Craft shops and home crafters want a small wooden treasure chest with a domed lid. It holds jewellery, sweets or keepsakes on a shelf or dressing table. The wood is sold bare, so that the buyer can paint or stain it, and the metal fittings should look like old brass.

The lid is hinged at the back and fastened at the front. One finger must work the fastening, and the lid must not rattle when shut. People will pick up a full chest by its lid, and will let go of the lid when it is open; the empty chest must not fall over. The chest lives in heated rooms, where the air is dry in winter and damp in summer.

The maker is a woodworking firm with a small press shop. Its routers cut from above only, and gluing up is done by hand.

| Item | Target or limit |
|---|---|
| Volume | 50,000 a year |
| Factory cost | €3 at most |
| Size shut, over everything | 180 long × 145 deep × 130 mm high at most |
| Room below the lid | 0.65 litre or more |
| Empty mass | 320 g at most |
| Contents | 1 kg |
| Lid opening | 100° or more; empty chest stays upright when the lid is let go |
| Finger force on the fastening | 15 N at most |
| Upward pull at the lid's front, fastened | 20 N without letting go |
| Lift of the fastened lid at the front | 0.8 mm at most |
| Life | 2,000 openings |
| Air | 35 to 65% relative humidity, no split boards or open joints |

The designer's answer:

## What a full chest does to its fittings

A full chest weighs about (1 + 0.27) kg × 9.81 = 12.5 N. The brief asks the fastening to hold 20 N, which leaves room for a chest that is snatched up rather than lifted gently.

Room sets the plan size. With 7 mm walls 49 mm high, a 150 × 110 mm box holds 136 × 96 × 49 mm = 0.64 litre, just too little. At 160 × 120 mm it holds 146 × 106 × 49 mm = 0.76 litre.

Mass sets the wall thickness. At the same outside size, 9 mm boards throughout add about 136 cm³ of pine. At 0.5 g/cm³ that is 68 g, which takes the chest from 270 g to about 340 g and over the limit. So walls, lid ends and rails are 7 mm and the dome is 6 mm.

## A round lid from straight timber

| Choice | Alternative | Why it loses |
|---|---|---|
| Dome of six glued staves | Carved from a solid blank | 160 × 120 × 65 mm is 1.25 litres of timber for a lid that contains about 0.26 |
| | 3 mm plywood bent over the ends | Surface strain is 1.5 / 57 = 2.6%, too much to bend cold; steaming or laminating costs labour, and 3 mm is thin for screws |
| Six staves | Three of 46° | Each needs stock 10.2 mm deep instead of 7.1, about 40% more timber |
| Free hinges | Stop at 100° | The swinging lid pulls the empty chest over |
| Sprung loop | Stiff loop on a fixed bar | It can't stretch over a catch, so it has either no snap or no grip |

The dome has an outer radius of 58.7 mm. It doesn't start at the rim: hinges and fastening need flat wood. A rail at front and back has a flat flank 14 mm high, leaning in by 7° and running smoothly into the curve. Between the rails, six equal staves of 23° fill 138°. One moulded profile serves all six, which helps the €3 aim.

Each lid end, or arch, has one continuous groove for all the tenons of rails and staves. Width errors add up round the arc: six staves each 0.15 mm too wide make 0.9 mm. The groove therefore has 1 mm of room beyond the rail tenons at each end.

## Corners that find their own place

The end walls cover the ends of the long walls. Plain butt joints would slide about under the clamps, and glue holds poorly on end grain. Finger joints cut from above would have round inside corners, to be squared by hand. I use stub tenons, 3 mm thick and 3 mm long, in mortises 3.5 mm deep. They stop below the rim and don't show.

Wall grain is horizontal all round, so the walls grow in height together. A solid pine floor could move about 1% across its 120 mm, or 1.2 mm, and split itself or the joints. The floor is 3 mm plywood. Under 1 kg, spread evenly, its bending stress is about 9.81 × 106 / 8 / (146 × 3² / 6) = 0.6 MPa.

## Letting the lid fall back

At 100° the lid's centre of mass is about 44 mm behind the pins, and the pins are 2.6 mm behind the chest's rear foot. A stop there would put 1.3 N × 47 mm = 61 N mm on a base that lifts at about 1.3 N × 59 mm = 77 N mm. That stands at rest, but not when the lid arrives swinging.

So the hinges have no stop. The lid swings to 167.5° and rests its dome on the table. Even if the hinges then carried its whole weight, the moment would be only 1.3 × 2.6 = 3.4 N mm.

The pin axis is level with the rim and 1.6 mm behind the wood. Both leaves of a hinge are the same pressing, one turned half round. The 1.8 mm pin runs in 1.95 mm knuckles.

## A fastening that pulls the lid down

A steel loop hangs from a housing on the lid and snaps under a nose on the base. Its crossbar, 1.5 × 0.76 mm, turns and slides 0.8 mm in two windows of the housing. A spring clip draws it away from the rim. The bar gives about 0.45 mm as the loop passes the nose, then settles 0.3 mm short of its rest, so the spring keeps the lid drawn shut. A hard pull moves the bar the other 0.5 mm, onto the windows' edges, and spares the spring.

The draw has to outlast height errors and dry air. The drilling jig has to hold the errors of catch and hasp within 0.2 mm together. Their screws stand 4.2 and 5.5 mm from the rims. At 1%, these 9.7 mm of pine move 0.1 mm between damp and dry, or about 0.05 mm either way if drilled at 9% moisture, the middle of the range. That leaves 0.3 - 0.2 - 0.05 = 0.05 mm of draw, where a draw of 0.25 mm would leave none. Height errors of 0.3 mm would let the lid rattle, and lift by 0.5 + 0.3 + 0.05 = 0.85 mm.

At 20 N:

- Window edges: 10 / (0.46 × 0.76) = 29 MPa.
- Crossbar beside a window: 10 × 1.9 / (0.76 × 1.5² / 6) = 67 MPa.
- Screws in the pine: 10 / (2 × 4.8) = 1.0 MPa.

The clip is 0.2 × 6 mm strip. I estimate 8.5 N at the end of its travel, which gives 8.5 × 4.75 / (6 × 0.2² / 6) = 1,010 MPa, about 0.5% strain. That calls for hardened spring steel.

A round tongue above the nose enters the housing, with 1 mm free on each side. The loop's tip is bent out by 35° for a fingertip.

## Pieces and how they are made

Cost rules out cast brass. Pressed steel, brass plated and darkened, gives the look.

| Piece | Material | Process | What it asks of the shape |
|---|---|---|---|
| Bottom | Plywood, 3 mm | Routed | Edge chamfered on one side only |
| End walls, arches | Pine, 7 mm | Planed, routed | Round-ended mortises or groove, cut from the inner face |
| Front and back walls, rails | Pine | Planed, routed; pilots drilled in a jig | Tenons flush with the inner face, so one setup cuts them |
| Staves | Pine | Moulded, crosscut, tenons routed | One constant profile |
| Hinge leaves, loop | Steel DC01, 0.61 and 0.76 mm | Progressive die | Holes clear of bends |
| Hinge pins | Steel C10C | Cold headed; tail peened at assembly | Small heads |
| Hasp plate | Steel DC01, 0.46 mm | One draw, then pierced | Sloping rim |
| Catch plate | Steel DC01, 0.46 mm | Four draws, then trimmed and pierced | Rounded nose with a fillet at its root |
| Housing | Steel DC01, 0.46 mm | Two draws; tabs clinched at assembly | Only the far end is drawn round |
| Spring clip | Spring steel, 0.2 mm | Cut and formed from strip | Bend radius of six thicknesses |

Bought: twelve 2 × 6 mm countersunk wood screws, and glue.

## Putting it together

1. Glue the long walls into one end wall, add the other, then glue on the bottom.
2. Glue rails and staves in a cradle, then press on both arches.
3. With the pine at about 9% moisture, sand both rims flat and drill the pilots in a jig that bears on them, so that the hinges line up and the heights of catch and hasp are within 0.2 mm together.
4. Interleave each pair of leaves, insert the pin and peen its tail.
5. Lay loop and spring on the hasp plate, fit the housing over them and clinch its four tabs.
6. Screw the hinges to the base, then to the lid. Fit the hasp, then the catch.

## Check against the brief

| Target | Verdict |
|---|---|
| 50,000 a year | To be tested in a first production run |
| €3 | Not costed. One stave profile, alike hinge leaves, pressed steel and unfinished pine serve it, but material, press tools and hand gluing have to be added up before release |
| Size, 180 × 145 × 130 mm at most | Met: 160 × 130 × 117.5 mm, with loop and hinges |
| Room, 0.65 litre or more | Met: 0.76 litre |
| Mass, 320 g at most | Met: 270 g |
| Contents 1 kg | To be tested. The floor sees only 0.6 MPa, but the glue lines and hinge screws carry the load too |
| Opening 100° | Met: 167.5° |
| Stays upright | To be tested. At rest it is safe; a dropped lid may rock the base by an estimated 10° |
| Finger force 15 N | To be tested. Estimated 3 to 5.7 N on, 2 to 3.6 N off; up to 11 N if dry and badly placed |
| Pull 20 N | To be tested; the stresses worked out above are low |
| Lift 0.8 mm | To be tested. 0.5 mm as drawn; with the height errors and dry wood 0.5 + 0.2 + 0.05 = 0.75 mm, and the lid is still drawn shut. The first production run must show that the jig holds the 0.2 mm. The sum leaves out the errors of the loop's eye and the windows; their tolerances have to be set to fit the 0.05 mm that remains |
| 2,000 openings | To be tested. With the worst tolerances the spring comes close to taking a set, so the strip's hardness must first be chosen to suit the 1,010 MPa |
| Humidity | To be tested, and in doubt at the lid. Rails and staves are glued across the arches, whose grain can't follow them: at 1%, the dome's 106 mm inner width would move 1.1 mm, much like a solid floor. Which tenons can stay unglued, and how much wider the groove must be than its present 0.2 mm of play allows, so that the dome can move, has to be worked out first |

The trade-offs I accept:

- The lid doesn't stay at 100° unless it is held, and it needs table space behind the chest.
- The arch's groove leaves only 2.9 mm of wood outside it round the dome.

One I don't accept, and count as a need missed: the snap releases so lightly that, when a full chest is carried by its lid, a finger that catches the loop with 2 N could drop 1 kg on a foot. Before release the loop's tip needs a guard that keeps stray fingers off and lets one in from below. How far it must stand out, and how wide a gap it can leave for the finger while the loop still swings free, has to be worked out and tried on full chests carried by their lids. The model doesn't yet have this guard.

design.py (build123d, millimetres) builds the pieces and their assembly, and ends with product, the parts list, where each made piece names the folder of its shop programs. Its other words: bodies: what moves as one, the first standing still; joins: how the copies of a body hold; joints: a tree, each at 0 in the pose drawn; holds_by: the pair that keeps a setting, or hand, or load; flexible: thin and springy; stops: copies that meet at the end of a range; order: each copy with the way it comes from, and how far; show: about six seconds of the product at work; set: formed after fitting; bends: pressed aside as the other moves; carries: the load of its use; yearly: how many are made in a year; spec: the ratings, loads, sizes and flows of such a product; turn: leaves its place by turning.

FILE: design.py
from math import asin, atan2, cos, degrees, hypot, radians, sin, tan

from build123d import *


# Base
LENGTH, WIDTH, RIM = 160, 120, 52
WALL, FLOOR, FLOOR_CHAMFER = 7, 3, 1
EASE = 0.5
INSIDE, WALL_H = LENGTH - 2 * WALL, RIM - FLOOR

# Lid: two flat flanks, which lean in and carry the hardware, run into a round dome of equal staves
FLANK, FLANK_LEAN, STAVES, STAVE_T, SECTOR = 14, 7, 6, 6, 23
SIN, COS = sin(radians(FLANK_LEAN)), cos(radians(FLANK_LEAN))
DOME_R = (WIDTH / 2 - FLANK * SIN) / COS
DOME_Z, HOLLOW_R, RAIL_FOOT = FLANK * COS - DOME_R * SIN, DOME_R - STAVE_T, WIDTH / 2 - WALL
RAIL_ANGLE = 90 - STAVES * SECTOR / 2
RAIL_TOP = (HOLLOW_R * cos(radians(RAIL_ANGLE)), DOME_Z + HOLLOW_R * sin(radians(RAIL_ANGLE)))
RAIL_LEAN = degrees(atan2(RAIL_FOOT - RAIL_TOP[0], RAIL_TOP[1]))
LID_OPEN = 73

# Stub tenons of the long walls, rails and staves, flush with their inner faces
TENON, TENON_L, TENON_ROOT = 3, 3, 1.6
WALL_TENON, RAIL_TENON = (0, WALL_H - 8), (7.5, 19.5)  # lower and upper edge
GLUE_GAP, MORTISE_DEPTH = 0.2, 3.5
MORTISE_L = WALL_TENON[1] - WALL_TENON[0] + 2 * TENON_ROOT + TENON + GLUE_GAP
MORTISES = [(s * (WIDTH / 2 - WALL + TENON / 2), sum(WALL_TENON) / 2) for s in (-1, 1)]
SEAM, GROOVE_SLACK = 0.1, 1  # glue line between staves; room at each end of an arch's groove for their width errors

# Countersunk wood screw 2 x 6 with a PH0 recess and a head of 90 degrees, and the holes that it takes
SCREW_D, SCREW_L, HEAD_D = 2, 6, 4
RECESS_W, RECESS_ARM, RECESS_DEPTH = 2.4, 0.5, 1.1
CLEAR_D, PILOT_D, PILOT_DEPTH = 2.4, 1.3, 5

# Hinges: the leaves turn freely on a pin that has a head at each end
HINGE_X, HINGE_L, KNUCKLES, KNUCKLE_GAP = 50, 20, 4, 0.15
LEAF_W, LEAF_T, LEAF_CORNER, CURL = 9.5, 0.61, 1, 290
LEAF_HOLE_X, LEAF_HOLE_Y, LEAF_HOLE_D = 6, 6, 3.2
PILOT_SINK_D = HEAD_D - 2 * LEAF_T  # the heads lie flush, so their cones go on into the wood
PIN_D, PIN_PLAY, PIN_CHAMFER = 1.8, 0.15, 0.3
PIN_HEAD_D, PIN_HEAD_H, PEEN_D, PEEN_H = 2.8, 0.6, 2.6, 0.5
BORE_R = (PIN_D + PIN_PLAY) / 2
AXIS_OUT = BORE_R + LEAF_T
NOTCH = AXIS_OUT + 0.3
LEAF_L = HINGE_L - KNUCKLE_GAP
KNUCKLE_W = HINGE_L / KNUCKLES - KNUCKLE_GAP
KNUCKLE_X = [-LEAF_L / 2, KNUCKLE_GAP / 2]
# The open lid lies back with its dome on the table; a stop in the hinges would let it pull the empty chest over
AXIS = (0, WIDTH / 2 + AXIS_OUT, RIM)
LID_BACK = 180 - degrees(asin((DOME_R - RIM) / hypot(AXIS[1], DOME_Z)) + atan2(DOME_Z, AXIS[1]))

# Hasp and catch: x across, y away from the rim, z out from the wood
SHEET = 0.46
PLATE_W, PLATE_H, PLATE_EDGE, ARC_W = 27, 1.2, 0.7, 21
PLATE_SLOPE, PLATE_ROUND, FLANGE, EAR_R, NECK_R = 30, 0.9, 0.25, 1.5, 0.5
PLATE_HOLE_X = 10
DIMPLE_R = 0.6  # mouth of the screw seats, which take the heads flush and reach down to the wood
CATCH_EAR, CATCH_END, CATCH_HOLE_Y = 8, 13, 4.2
HASP_EAR, HASP_END, HASP_HOLE_Y = 10, 17, 5.5
BOSS_W = 8  # housing and nose alike
NOSE_START, NOSE_END, NOSE_H, NOSE_ROUND, NOSE_CORNER, NOSE_ROOT = 1.6, 7, 6, 2.5, 1.3, 0.8
SWELL_W, SWELL_ANGLE = 19, 20  # beside the nose the catch's rim runs out, and its face goes on as the tongue
TONGUE_W, TONGUE_TIP, TONGUE_RISE = 5, 3, 20
HOUSING_START, HOUSING_END, HOUSING_H, HOUSING_ROUND = 0.6, 14.5, 6.5, 1.4
LIP_W, LIP_Z, LIP_R, LIP_BEND = 6, 4.4, 1, 0.9

# Tabs, which hold the housing on its plate
TAB_W, TAB_L, TAB_R, SLOT_PLAY, TAB_Y = 1.6, 1, 0.25, 0.1, (2.9, 9.2)
TABS = [Pos(0, y) * Rot(0, 0, a) * Pos(BOSS_W / 2, 0) for a in (0, 180) for y in TAB_Y]
TAB_NECK = SHEET - TAB_R
TAB_FLAT = TAB_NECK + radians(90) * (TAB_R + SHEET / 2) + TAB_L
DIE_R = 4 * SHEET
DRAW_FLANGE = PLATE_H - TAB_FLAT - DIE_R - SHEET  # the draw die's entry radius, and where the blank lies on it

# Loop. Its crossbar slides in the housing's windows, where the spring draws it away from the rim.
# The eye pulls it 0.45 to pass the nose's crest, and DRAW when seated; the windows' near edges then limit the lid's lift to 0.5.
# DRAW outlasts 0.2 of height errors in catch and hasp, and 0.05 of shrinkage in the pine between their screws.
# The loop snaps on with 3 to 5.7 N at its tip and off with 2 to 3.6 N, and still does so with the catch 0.25 too high or too low.
LOOP_T, LOOP_W, LOOP_CORNER, EYE_W, LOOP_OPEN = 0.76, 14, 3, 8.6, 161
BAR_W, TRAVEL, DRAW = 1.5, 0.8, 0.3
WINDOW_END, WINDOW_Z, WINDOW_R = 6.6, 3.7, 0.3
WINDOW_W = BAR_W + TRAVEL
BAR_R = hypot(BAR_W, LOOP_T) / 2
PIVOT_Y, PIVOT_Z = WINDOW_END - BAR_R, PLATE_H + BAR_R
EYE_END = WINDOW_END - BAR_W / 2 - DRAW + (NOSE_END + (PLATE_H + LOOP_T) * SIN) / COS
TIP_START = EYE_END + 1.3
TIP_L, TIP_ANGLE, TIP_BEND_R, TIP_R = 4.5, 35, 0.8, 2  # pointed, and bent out for a fingertip

# Spring: a clip that pinches the crossbar toward a slot in the hasp plate. Its splayed front leg also keeps the bar on the plate.
# Both legs are free to rock, which gives 5 N/mm: 4 N at rest, 6.3 N on the crest and 8.5 N at the end of the travel.
SPRING_T, SPRING_W, SPRING_R, SPRING_SPLAY, SPRING_FREE = 0.2, 6, 1.2, 10, 7
SPRING_SLOT_Y, SPRING_SLOT_W, SPRING_BEND_Z, SPRING_TOE, SPRING_HEEL = 11.8, 0.6, 4.45, PLATE_H + 0.1, 0.4
SPRING_BEND_Y = PIVOT_Y + (SPRING_BEND_Z - PIVOT_Z) * tan(radians(SPRING_SPLAY)) + (SPRING_R - BAR_R) / cos(radians(SPRING_SPLAY))
SPRING_BACK = SPRING_SLOT_Y - SPRING_R - SPRING_BEND_Y
SPRING_FRONT_LEG = (SPRING_BEND_Z - SPRING_TOE) / cos(radians(SPRING_SPLAY)) + SPRING_R * tan(radians(SPRING_SPLAY))
SPRING_REAR_LEG = SPRING_BEND_Z - SPRING_HEEL

# Screw holes
PLATE_HOLES = [-PLATE_HOLE_X, PLATE_HOLE_X]
LEAF_HOLES = [(-LEAF_HOLE_X, -LEAF_HOLE_Y), (LEAF_HOLE_X, -LEAF_HOLE_Y)]
HINGE_HOLES = [s * HINGE_X + x for s in (-1, 1) for x, _ in LEAF_HOLES]
FRONT_WALL_PILOTS = [(x, WALL_H - CATCH_HOLE_Y) for x in PLATE_HOLES]
BACK_WALL_PILOTS = [(x, WALL_H - LEAF_HOLE_Y) for x in HINGE_HOLES]
FRONT_RAIL_PILOTS = [(x, HASP_HOLE_Y) for x in PLATE_HOLES]
BACK_RAIL_PILOTS = [(x, LEAF_HOLE_Y - AXIS_OUT * SIN) for x in HINGE_HOLES]

# Places
FRONT, HALF_TURN = Rot(90, 0, 0), Rot(0, 0, 180)
BACK, LEFT, RIGHT = HALF_TURN * FRONT, Rot(0, 0, 90) * FRONT, Rot(0, 0, -90) * FRONT
LID = Pos(AXIS) * Rot(-LID_OPEN, 0, 0) * Pos(0, -AXIS[1], 0)
RAIL = Pos(0, -RAIL_FOOT, 0) * Rot(90 - RAIL_LEAN, 0, 0)
ON_FLANK = Pos(0, -WIDTH / 2, 0) * Rot(90 - FLANK_LEAN, 0, 0)
STAVE_PLACES = [LID * Pos(0, 0, DOME_Z) * Rot((i - (STAVES - 1) / 2) * SECTOR, 0, 0) for i in range(STAVES)]
CATCH = Pos(0, -WIDTH / 2, RIM) * FRONT * HALF_TURN
HASP = LID * ON_FLANK
PIVOT = HASP * Pos(0, PIVOT_Y, PIVOT_Z)
LEAVES = [*[Pos(s * HINGE_X, WIDTH / 2, RIM) * BACK for s in (-1, 1)],
          *[LID * Pos(s * HINGE_X, AXIS[1], 0) * Rot(FLANK_LEAN, 0, 0) * BACK * HALF_TURN * Pos(0, 0, -AXIS_OUT) for s in (-1, 1)]]

ON_FLOOR, ON_EDGE = (Align.CENTER, Align.CENTER, Align.MIN), (Align.CENTER, Align.MIN, Align.MIN)
UP = (0, 0, 1)


def bent(centre, radius, thickness, start, angle):
    """Section of a bend: a piece of a ring, from its inner radius outward."""
    with BuildSketch() as s:
        with BuildLine():
            inner = CenterArc(centre, radius, start, angle)
            outer = CenterArc(centre, radius + thickness, start, angle)
            Line(inner @ 0, outer @ 0)
            Line(inner @ 1, outer @ 1)
        make_face()
    return s.sketch


def groove_outline(half_width):
    """Round the middle of an arch's groove, which runs up one rail, along the staves and down the other rail."""
    foot = (RAIL * Pos(0, RAIL_TENON[0] - TENON_ROOT - GROOVE_SLACK, TENON / 2)).position
    with BuildLine() as line:
        arc = CenterArc((0, DOME_Z), HOLLOW_R + TENON / 2, RAIL_ANGLE, STAVES * SECTOR)
        Line((-foot.Y, foot.Z), arc @ 0)
        Line(arc @ 1, (foot.Y, foot.Z))
    return line.wire().offset_2d(half_width)


def tenon_roots(part):
    """The inside corners between tenons and shoulders, which the cutter leaves round."""
    short = part.edges().filter_by(Axis.Z).filter_by(lambda e: abs(e.length - TENON) < 0.01)
    return short.filter_by(lambda e: abs(e.center().X) < INSIDE / 2 + 1 and e.center().Y > 1)


def make_bottom():
    with BuildPart() as p:
        Box(LENGTH, WIDTH, FLOOR, align=ON_FLOOR)
        chamfer(p.edges().group_by(Axis.Z)[0], FLOOR_CHAMFER)
    return p.part


def make_end_wall():
    """Lies on its outer face."""
    with BuildPart() as p:
        Box(WIDTH, WALL_H, WALL, align=ON_EDGE)
        fillet(p.edges().filter_by(Axis.Y).group_by(Axis.Z)[0], EASE)
        with BuildSketch(Plane.XY.offset(WALL)):
            with Locations(*MORTISES):
                SlotOverall(MORTISE_L, TENON + GLUE_GAP, rotation=90)
        extrude(amount=-MORTISE_DEPTH, mode=Mode.SUBTRACT)
    return p.part


def make_arch():
    """Lies on its outer face."""
    with BuildPart() as p:
        with BuildSketch():
            with BuildLine():
                arc = CenterArc((0, DOME_Z), DOME_R, FLANK_LEAN, 180 - 2 * FLANK_LEAN)
                Polyline(arc @ 1, (-WIDTH / 2, 0), (WIDTH / 2, 0), arc @ 0)
            make_face()
        extrude(amount=WALL)
        fillet(p.edges().group_by(Axis.Z)[0].sort_by(Axis.Y)[1:], EASE)
        with BuildSketch(Plane.XY.offset(WALL)):
            make_face(groove_outline((TENON + GLUE_GAP) / 2).edges())
        extrude(amount=-MORTISE_DEPTH, dir=UP, mode=Mode.SUBTRACT)
    return p.part


def pilot_hole(sink):
    return CounterSinkHole(PILOT_D / 2, sink / 2, PILOT_DEPTH, 90) if sink else Hole(PILOT_D / 2, PILOT_DEPTH)


def long_wall(pilots, sink=0):
    """Lies on its inner face."""
    with BuildPart() as p:
        Box(INSIDE, WALL_H, WALL, align=ON_EDGE)
        Box(INSIDE + 2 * TENON_L, WALL_TENON[1], TENON, align=ON_EDGE)
        fillet(tenon_roots(p), TENON_ROOT)
        with Locations(*[(x, y, WALL) for x, y in pilots]):
            pilot_hole(sink)
    return p.part


def make_front_wall():
    return long_wall(FRONT_WALL_PILOTS)


def make_back_wall():
    return long_wall(BACK_WALL_PILOTS, PILOT_SINK_D)


def rail_section():
    with BuildSketch(RAIL.inverse() * Plane.YZ.location) as s:
        with BuildLine():
            arc = CenterArc((0, DOME_Z), DOME_R, 180 - RAIL_ANGLE, RAIL_ANGLE - FLANK_LEAN)
            Polyline(arc @ 1, (-WIDTH / 2, 0), (-RAIL_FOOT, 0), (-RAIL_TOP[0], RAIL_TOP[1]), arc @ 0)
        make_face()
    return s.sketch


def rail_pilots(pilots):
    """The pilot holes stand square to the flank."""
    return [Plane(RAIL.inverse() * ON_FLANK * Pos(x, y)) for x, y in pilots]


def rail(pilots, sink=0):
    """Lies on its inner face."""
    with BuildPart() as p:
        extrude(rail_section(), amount=INSIDE / 2, both=True)
        with Locations((0, RAIL_TENON[0])):
            Box(INSIDE + 2 * TENON_L, RAIL_TENON[1] - RAIL_TENON[0], TENON, align=ON_EDGE)
        fillet(tenon_roots(p), TENON_ROOT)
        with Locations(*rail_pilots(pilots)):
            pilot_hole(sink)
    return p.part


def make_front_rail():
    return rail(FRONT_RAIL_PILOTS)


def make_back_rail():
    return rail(BACK_RAIL_PILOTS, PILOT_SINK_D)


def stave_section(thickness=STAVE_T):
    angle = SECTOR - degrees(SEAM / DOME_R)
    return Plane.YZ * bent((0, 0), HOLLOW_R, thickness, 90 - angle / 2, angle)


def make_stave():
    """About the dome's axis."""
    with BuildPart() as p:
        extrude(stave_section(), amount=INSIDE / 2, both=True)
        extrude(stave_section(TENON), amount=INSIDE / 2 + TENON_L, both=True)
    return p.part


def make_hinge_leaf():
    """Lies on the wood, with the pin's axis along x over y = 0."""
    with BuildPart() as p:
        with BuildSketch() as s:
            with Locations((0, -LEAF_W)):
                Rectangle(LEAF_L, LEAF_W - NOTCH, align=(Align.CENTER, Align.MIN))
            fillet(s.vertices().sort_by_distance((KNUCKLE_X[0], -NOTCH))[1:], LEAF_CORNER)
        extrude(amount=LEAF_T)
        with BuildSketch(*[Plane.YZ.offset(x) for x in KNUCKLE_X]):
            add(bent((0, AXIS_OUT), BORE_R, LEAF_T, -90, CURL))
            Rectangle(NOTCH, LEAF_T, align=(Align.MAX, Align.MIN))
        extrude(amount=KNUCKLE_W, dir=(1, 0, 0))
        with Locations(*[(x, y, LEAF_T) for x, y in LEAF_HOLES]):
            CounterSinkHole(LEAF_HOLE_D / 2, HEAD_D / 2, counter_sink_angle=90)
    return p.part


def make_hinge_pin(peened=True):
    """Its tail is peened over the knuckle at z = 0."""
    tail_d, tail = (PEEN_D, PEEN_H) if peened else (PIN_D, PEEN_H * (PEEN_D / PIN_D) ** 2)
    with BuildPart() as p:
        Cylinder(PIN_D / 2, HINGE_L, align=ON_FLOOR)
        with Locations((0, 0, HINGE_L)):
            Cylinder(PIN_HEAD_D / 2, PIN_HEAD_H, align=ON_FLOOR)
        with Locations((0, 0, -tail)):
            Cylinder(tail_d / 2, tail, align=ON_FLOOR)
        ends = p.edges().group_by(Axis.Z)
        chamfer(ends[0] + ends[-1], PIN_CHAMFER)
    return p.part


def plate_outline(ear, end):
    with BuildSketch() as s:
        with BuildLine():
            half = [(ARC_W / 2, ear), (PLATE_W / 2, ear), (PLATE_W / 2, PLATE_EDGE)]
            Polyline(*half, *[(-x, y) for x, y in half[::-1]])
            ThreePointArc((-ARC_W / 2, ear), (0, end), (ARC_W / 2, ear))
        make_face()
        necks, ears = s.vertices().group_by(lambda v: round(abs(v.X)))
        fillet(ears, EAR_R)
        fillet([s.vertices().sort_by_distance(v)[0] for v in necks], NECK_R)
    return s.sketch


def catch_outline():
    with BuildSketch() as s:
        add(plate_outline(CATCH_EAR, CATCH_END))
        SlotCenterPoint((0, NOSE_START), (0, TONGUE_W / 2 - TONGUE_TIP), TONGUE_W)
        fillet([s.vertices().sort_by_distance((x, PLATE_EDGE))[0] for x in (-TONGUE_W / 2, TONGUE_W / 2)], NECK_R)
    return s.sketch


# A pressing is the room under its face (inset 0) less the room under its back (inset one thickness).
def dish(outline, hole_y, inset):
    with BuildPart() as p:
        with BuildSketch():
            add(outline)
            offset(amount=-FLANGE - inset / cos(radians(PLATE_SLOPE)))
        extrude(amount=PLATE_H - inset, dir=UP)
        draft(p.faces().sort_by(Axis.Z)[1:-1], Plane.XY.offset(SHEET), PLATE_SLOPE)
        fillet(p.edges().group_by(Axis.Z)[-1], PLATE_ROUND - inset)
        depth, mouth = PLATE_H - SHEET, HEAD_D / 2 + inset * tan(radians(45 / 2))
        with Locations(*[(x, hole_y, SHEET - inset) for x in PLATE_HOLES]):
            Cone(mouth - depth, mouth, depth, align=ON_FLOOR, mode=Mode.SUBTRACT)
        fillet([edge for seat in p.faces().sort_by(Axis.Z)[-1].inner_wires() for edge in seat.edges()], DIMPLE_R - inset)
    return p.part


def boss(start, end, foot, top, rounding, inset):
    """A hump with a round far end and a square near one."""
    r, centre = BOSS_W / 2 - inset, end - BOSS_W / 2
    with BuildPart() as p:
        with BuildSketch(Plane.XY.offset(foot)):
            with BuildLine():
                Polyline((-r, centre), (-r, start + inset), (r, start + inset), (r, centre))
                CenterArc((0, centre), r, 0, 180)
            make_face()
        extrude(amount=top - inset - foot, dir=UP)
        fillet(p.edges().group_by(Axis.Z)[-1].sort_by(Axis.Y)[1:], rounding - inset)
    return p.part


def hasp_form(inset):
    return dish(plate_outline(HASP_EAR, HASP_END), HASP_HOLE_Y, inset)


def catch_form(inset):
    with BuildSketch() as swollen:
        add(plate_outline(CATCH_EAR, CATCH_END))
        apex = PLATE_EDGE - SWELL_W / 2 * tan(radians(SWELL_ANGLE))
        Polygon((-SWELL_W / 2, PLATE_EDGE), (0, apex), (SWELL_W / 2, PLATE_EDGE), align=None)
        fillet(swollen.vertices().filter_by(lambda v: v.Y < PLATE_EDGE + 0.01 and abs(v.X) < SWELL_W / 2 + 0.01), 2 * EAR_R)
    with BuildPart() as nose:
        add(boss(NOSE_START, NOSE_END, SHEET - inset, NOSE_H, NOSE_ROUND, inset))
        fillet(nose.faces().sort_by(Axis.Y)[0].edges().sort_by(Axis.Z)[1:], NOSE_CORNER - inset)
    with BuildPart() as p:
        add(dish(swollen.sketch, CATCH_HOLE_Y, inset))
        add(nose.part)
        face = p.faces().filter_by(Plane.XY).sort_by(SortBy.AREA)[-2]
        fillet(face.inner_wires().sort_by(SortBy.LENGTH)[-1].edges(), NOSE_ROOT + inset)
        with BuildSketch(Plane.YZ):  # the ramp that the tongue is trimmed from
            root, tip = PLATE_EDGE - NECK_R - inset * tan(radians(TONGUE_RISE / 2)), inset - TONGUE_TIP - 1
            Polygon((tip, 0), (root, 0), (root, PLATE_H - inset), (tip, PLATE_H - inset + (root - tip) * tan(radians(TONGUE_RISE))), align=None)
        extrude(amount=TONGUE_W / 2 + NECK_R + SHEET - inset, both=True)
    return p.part


def hasp_slots():
    """For the housing's tabs and the spring's rear leg."""
    with BuildSketch() as s:
        with Locations(*[place * Pos(-SHEET / 2, 0) for place in TABS]):
            Rectangle(SHEET + 2 * SLOT_PLAY, TAB_W + SLOT_PLAY)
        with Locations((0, SPRING_SLOT_Y + SPRING_SLOT_W / 2)):
            Rectangle(SPRING_W + 2 * SLOT_PLAY, SPRING_SLOT_W)
    return s.sketch


def plate(form, outline, hole_y):
    with BuildPart() as p:
        extrude(outline, amount=SHEET, dir=UP)
        add(form(0))
        add(form(SHEET), mode=Mode.SUBTRACT)
        with BuildSketch():
            add(outline)
            with Locations(*[(x, hole_y) for x in PLATE_HOLES]):
                Circle(CLEAR_D / 2, mode=Mode.SUBTRACT)
        extrude(amount=2 * NOSE_H, dir=UP, mode=Mode.INTERSECT)
    return p.part


def make_hasp_plate():
    return plate(hasp_form, plate_outline(HASP_EAR, HASP_END) - hasp_slots(), HASP_HOLE_Y)


def make_catch_plate():
    return plate(catch_form, catch_outline(), CATCH_HOLE_Y)


def tab(clinched):
    """Hangs from a wall whose outer face is x = 0, passes the hasp plate, and is folded in behind it."""
    with BuildPart() as p:
        with BuildSketch(Plane.XZ):
            with Locations((0, PLATE_H)):
                Rectangle(SHEET, TAB_NECK if clinched else TAB_FLAT, align=Align.MAX)
            if clinched:
                add(bent((-SHEET - TAB_R, PLATE_H - TAB_NECK), TAB_R, SHEET, -90, 90))
                with Locations((-SHEET - TAB_R, PLATE_H - SHEET)):
                    Rectangle(TAB_L, SHEET, align=Align.MAX)
        extrude(amount=TAB_W / 2, both=True)
    return p.part

def housing_form(inset):
    """Only the round end is drawn. The blank is notched at the mouth, so sides and lip fold down with no corner between them."""
    with BuildPart() as p:
        add(boss(HOUSING_START, HOUSING_END, DRAW_FLANGE, HOUSING_H, HOUSING_ROUND, inset))
        fillet(p.faces().sort_by(Axis.Y)[0].edges().sort_by(Axis.Z)[1:], LIP_BEND - inset)
    return p.part

def make_housing(clinched=True):
    with BuildPart() as p:
        add(housing_form(0))
        add(housing_form(SHEET), mode=Mode.SUBTRACT)
        split(bisect_by=Plane.XY.offset(PLATE_H))
        with BuildSketch(Plane.YZ):  # windows for the crossbar
            with Locations((WINDOW_END - WINDOW_W / 2, 0)):
                RectangleRounded(WINDOW_W, 2 * WINDOW_Z, WINDOW_R)
        extrude(amount=BOSS_W, both=True, mode=Mode.SUBTRACT)
        with BuildSketch(Plane.XZ):  # mouth for the tongue, under the lip
            Rectangle(2 * BOSS_W, 3 * HOUSING_H)
            with Locations((0, HOUSING_H)):
                RectangleRounded(LIP_W, 2 * (HOUSING_H - LIP_Z), LIP_R, mode=Mode.SUBTRACT)
        extrude(amount=-HOUSING_START - LIP_BEND, mode=Mode.SUBTRACT)
        with Locations(*TABS):
            add(tab(clinched))
    return p.part


def make_loop():
    """About the middle of its crossbar, hanging shut."""
    with BuildPart() as p:
        with BuildSketch() as s:
            with Locations((0, BAR_W / 2)):
                Rectangle(LOOP_W, TIP_START + BAR_W / 2, align=(Align.CENTER, Align.MAX))
            fillet(s.vertices().group_by(Axis.Y)[-1], LOOP_CORNER)
            with Locations((0, EYE_W / 2 - EYE_END)):
                Circle(EYE_W / 2, mode=Mode.SUBTRACT)
                Rectangle(EYE_W, EYE_END - EYE_W / 2 - BAR_W / 2, align=(Align.CENTER, Align.MIN), mode=Mode.SUBTRACT)
            fillet([s.vertices().sort_by_distance((x, -BAR_W / 2))[0] for x in (-EYE_W / 2, EYE_W / 2)], WINDOW_R)
        extrude(amount=LOOP_T / 2, both=True)
        centre = (-TIP_START, LOOP_T / 2 + TIP_BEND_R)
        with BuildSketch(Plane.YZ):
            add(bent(centre, TIP_BEND_R, LOOP_T, -90 - TIP_ANGLE, TIP_ANGLE))
        extrude(amount=LOOP_W / 2, both=True)
        with BuildSketch(Pos(0, *centre) * Rot(-TIP_ANGLE, 0, 0) * Pos(0, 0, -TIP_BEND_R - LOOP_T)) as s:  # finger tip
            Polygon((LOOP_W / 2, 0), (-LOOP_W / 2, 0), (0, -TIP_L), align=None)
            fillet(s.vertices().sort_by(Axis.Y)[0], TIP_R)
        extrude(amount=LOOP_T)
    return p.part


def make_leaf_spring():
    """About the centre of its front bend, as it sits."""
    with BuildPart() as p:
        with BuildSketch(Plane.YZ):
            with Locations(Rot(0, 0, -SPRING_SPLAY) * Pos(-SPRING_R, 0)):
                Rectangle(SPRING_T, SPRING_FRONT_LEG, align=Align.MAX)
            add(bent((0, 0), SPRING_R, SPRING_T, 90, 90 - SPRING_SPLAY))
            with Locations((0, SPRING_R)):
                Rectangle(SPRING_BACK, SPRING_T, align=Align.MIN)
            add(bent((SPRING_BACK, 0), SPRING_R, SPRING_T, 0, 90))
            with Locations((SPRING_BACK + SPRING_R, 0)):
                Rectangle(SPRING_T, SPRING_REAR_LEG, align=(Align.MIN, Align.MAX))
        extrude(amount=SPRING_W / 2, both=True)
    return p.part


def make_screw():
    with BuildPart() as p:
        with BuildSketch(Plane.XZ):
            Polygon((0, 0), (0, -SCREW_L), (0.1, -SCREW_L), (SCREW_D / 2, 1.2 * SCREW_D - SCREW_L),
                    (SCREW_D / 2, (SCREW_D - HEAD_D) / 2), (HEAD_D / 2, 0), align=None)
        revolve(axis=Axis.Z)
        for plane in (Plane.XZ, Plane.YZ):
            with BuildSketch(plane):
                Polygon((-RECESS_W / 2, 0), (-RECESS_ARM, -RECESS_DEPTH), (RECESS_ARM, -RECESS_DEPTH), (RECESS_W / 2, 0), align=None)
            extrude(amount=RECESS_ARM / 2, both=True, mode=Mode.SUBTRACT)
    return p.part


if __name__ == "__main__":
    end_wall, arch, stave = make_end_wall(), make_arch(), make_stave()
    leaf, pin, screw = make_hinge_leaf(), make_hinge_pin(), make_screw()
    assembly = Compound(children=[
        Location() * make_bottom(),  # Bottom-1
        Pos(-LENGTH / 2, 0, FLOOR) * LEFT * end_wall,  # End wall-1
        Pos(LENGTH / 2, 0, FLOOR) * RIGHT * end_wall,  # End wall-2
        Pos(0, WALL - WIDTH / 2, FLOOR) * FRONT * make_front_wall(),  # Front wall-1
        Pos(0, WIDTH / 2 - WALL, FLOOR) * BACK * make_back_wall(),  # Back wall-1
        LID * Pos(-LENGTH / 2, 0, 0) * LEFT * arch,  # Arch-1
        LID * Pos(LENGTH / 2, 0, 0) * RIGHT * arch,  # Arch-2
        LID * RAIL * make_front_rail(),  # Front rail-1
        LID * HALF_TURN * RAIL * make_back_rail(),  # Back rail-1
        *[place * stave for place in STAVE_PLACES],  # Stave
        *[place * leaf for place in LEAVES],  # Hinge leaf
        *[Pos(s * HINGE_X + LEAF_L / 2, *AXIS[1:]) * Rot(0, -90, 0) * pin for s in (-1, 1)],  # Hinge pin
        CATCH * make_catch_plate(),  # Catch plate-1
        HASP * make_hasp_plate(),  # Hasp plate-1
        HASP * make_housing(),  # Housing-1
        PIVOT * Rot(-LOOP_OPEN, 0, 0) * make_loop(),  # Loop-1
        HASP * Pos(0, SPRING_BEND_Y, SPRING_BEND_Z) * make_leaf_spring(),  # Leaf spring-1
        *[place * Pos(x, y, LEAF_T) * screw for place in LEAVES for x, y in LEAF_HOLES],  # Screw
        *[CATCH * Pos(x, CATCH_HOLE_Y, PLATE_H) * screw for x in PLATE_HOLES],  # Screw
        *[HASP * Pos(x, HASP_HOLE_Y, PLATE_H) * screw for x in PLATE_HOLES],  # Screw
    ])


def copies(name, *numbers):
    return [f"{name}-{n}" for n in numbers]


PINE, BRONZE = {"material": "pine", "finish": "pine"}, {"material": "steel DC01", "finish": "#5e4f30 metal"}
STAVE_COPIES = copies("Stave", *range(1, STAVES + 1))
LID_FRONT, LID_REAR = Plane(HASP).z_dir, Plane(LEAVES[-1]).z_dir  # out of the lid's flanks
SHUT, CLEAR_OF_NOSE, CREST = -LOOP_OPEN, 20 - LOOP_OPEN, DRAW + 0.2
FULLY_SHUT, FULLY_OPEN = SHUT - 6, SHUT + 180

product = {
    "name": "Pine chest with a domed lid",
    "yearly": 50000,
    "pieces": {
        "Bottom": {"folder": "bottom", "material": "plywood", "finish": "pine"},
        "End wall": {"folder": "end_wall", **PINE},
        "Front wall": {"folder": "front_wall", **PINE},
        "Back wall": {"folder": "back_wall", **PINE},
        "Arch": {"folder": "arch", **PINE},
        "Front rail": {"folder": "front_rail", **PINE},
        "Back rail": {"folder": "back_rail", **PINE},
        "Stave": {"folder": "stave", **PINE},
        "Hinge leaf": {"folder": "hinge_leaf", **BRONZE},
        "Hinge pin": {"folder": "hinge_pin", **BRONZE, "material": "cold-heading steel C10C", "set": True},
        "Catch plate": {"folder": "catch_plate", **BRONZE},
        "Hasp plate": {"folder": "hasp_plate", **BRONZE},
        "Housing": {"folder": "housing", **BRONZE, "set": True},
        "Loop": {"folder": "loop", **BRONZE},
        "Leaf spring": {"folder": "leaf_spring", "material": "spring steel", "finish": "blackened steel", "flexible": True},
        "Screw": {"bought": "WOOD 2x6", "finish": BRONZE["finish"]},
    },
    "bodies": {
        "base": ["Bottom-1"],
        "lid": [*copies("Arch", 1, 2), "Front rail-1", "Back rail-1", *STAVE_COPIES, *copies("Hinge leaf", 3, 4),
                "Hasp plate-1", "Housing-1", "Leaf spring-1", *copies("Screw", 5, 6, 7, 8, 11, 12)],
        "loop": ["Loop-1"],
    },
    "joins": [
        *[[end, wall, "glue"] for end in copies("End wall", 1, 2) for wall in ("Front wall-1", "Back wall-1")],
        *[["Bottom-1", wall, "glue"] for wall in (*copies("End wall", 1, 2), "Front wall-1", "Back wall-1")],
        *[[end, strip, "glue"] for end in copies("Arch", 1, 2) for strip in ("Back rail-1", *STAVE_COPIES, "Front rail-1")],
        *[[a, b, "glue"] for a, b in zip(["Back rail-1", *STAVE_COPIES], [*STAVE_COPIES, "Front rail-1"])],
        *[[f"Hinge pin-{n}", f"Hinge leaf-{n}", "stake"] for n in (1, 2)],
        # Its tabs are folded over, not upset
        ["Housing-1", "Hasp plate-1", "stake"],
    ],
    "joints": [
        {"name": "lid", "type": "hinge", "on": "base", "moves": "lid", "at": AXIS, "axis": [-1, 0, 0],
         "range": [-LID_OPEN, LID_BACK - LID_OPEN], "holds_by": "posed"},
        # The flat crossbar rolls over its corners on the hasp plate, and has no fixed axis
        {"name": "hasp", "type": "turn-slide", "on": "lid", "moves": "loop", "at": PIVOT.position, "axis": -Plane(HASP).y_dir, "about": [-1, 0, 0],
         "range": {"slide": [0, WINDOW_W - 2 * BAR_R], "turn": [FULLY_SHUT, FULLY_OPEN]}, "holds_by": ["Leaf spring-1", "Loop-1"]},
    ],
    "stops": [
        # The rims meet all round; the open end's stop is the table, which is no piece
        {"joint": "lid", "at": -LID_OPEN, "between": ["Front rail-1", "Front wall-1"]},
        {"joint": "hasp.turn", "at": FULLY_SHUT, "between": ["Loop-1", "Hasp plate-1"]},
        {"joint": "hasp.turn", "at": FULLY_OPEN, "between": ["Loop-1", "Front rail-1"]},
    ],
    "bends": [["Leaf spring-1", "Loop-1"]],
    # Rails and staves are glued up in a cradle, and the arches' grooves then draw the shell true.
    # Both rims are sanded flat, and the pilots drilled from them in a jig, before the hardware goes on.
    "order": [
        {"put": ["End wall-1"]},
        {"put": ["Front wall-1", "Back wall-1"], "from": [1, 0, 0], "travel": 20},
        {"put": ["End wall-2"], "from": [1, 0, 0], "travel": 20},
        {"put": ["Bottom-1"], "from": [0, 0, -1], "travel": 20},
        {"group": "dome", "steps": [
            {"put": ["Back rail-1"]},
            *[{"put": [name], "from": -Plane(place).y_dir, "travel": 10} for name, place in zip(STAVE_COPIES, STAVE_PLACES)],
            {"put": ["Front rail-1"], "from": -Plane(HASP).y_dir, "travel": 10},
            {"put": ["Arch-1"], "from": [-1, 0, 0], "travel": 20},
            {"put": ["Arch-2"], "from": [1, 0, 0], "travel": 20}]},
        *[step for n in (1, 2) for step in (
            {"group": f"hinge {n}", "steps": [
                {"put": [f"Hinge leaf-{n}"]},
                {"put": [f"Hinge leaf-{n + 2}"], "from": [0, 0, 1], "travel": 15},
                {"put": [f"Hinge pin-{n}"], "from": [-1, 0, 0], "travel": 25}]},
            {"put": [f"@hinge {n}"], "from": [0, 1, 0], "travel": 20})],
        {"put": copies("Screw", 1, 2, 3, 4), "from": [0, 1, 0], "travel": 15},
        {"put": ["@dome"], "from": -LID_REAR, "travel": 30},
        {"put": copies("Screw", 5, 6, 7, 8), "from": LID_REAR, "travel": 8},
        {"group": "hasp", "steps": [
            {"put": ["Hasp plate-1"]},
            *[{"put": [name], "from": LID_FRONT, "travel": 15} for name in ("Loop-1", "Leaf spring-1", "Housing-1")]]},
        {"put": ["@hasp"], "from": LID_FRONT, "travel": 15},
        {"put": copies("Screw", 11, 12), "from": LID_FRONT, "travel": 15},
        {"put": ["Catch plate-1"], "from": [0, -1, 0], "travel": 15},
        {"put": copies("Screw", 9, 10), "from": [0, -1, 0], "travel": 15},
    ],
    "show": [
        {"move": {"lid": -LID_OPEN}, "seconds": 1.5},
        {"move": {"hasp.turn": CLEAR_OF_NOSE, "hasp.slide": CREST}, "seconds": 0.7},
        {"move": {"hasp.turn": SHUT, "hasp.slide": DRAW}, "seconds": 0.6},
        {"move": {"hasp.turn": CLEAR_OF_NOSE, "hasp.slide": CREST}, "seconds": 0.6},
        {"move": {"hasp.turn": 0, "hasp.slide": 0}, "seconds": 0.7},
        {"move": {"lid": LID_BACK - LID_OPEN}, "seconds": 1.7},
        {"move": {"lid": 0}, "seconds": 0.8},
    ],
    "carries": [{"on": ["Bottom-1"], "newtons": 10}],
    "spec": {"size": [LENGTH, None, None], "grams": 270,
             "loads": [{"on": "Catch plate-1", "newtons": 20, "way": UP, "at": (CATCH * Pos(0, NOSE_END, PIVOT_Z)).position}]},
}
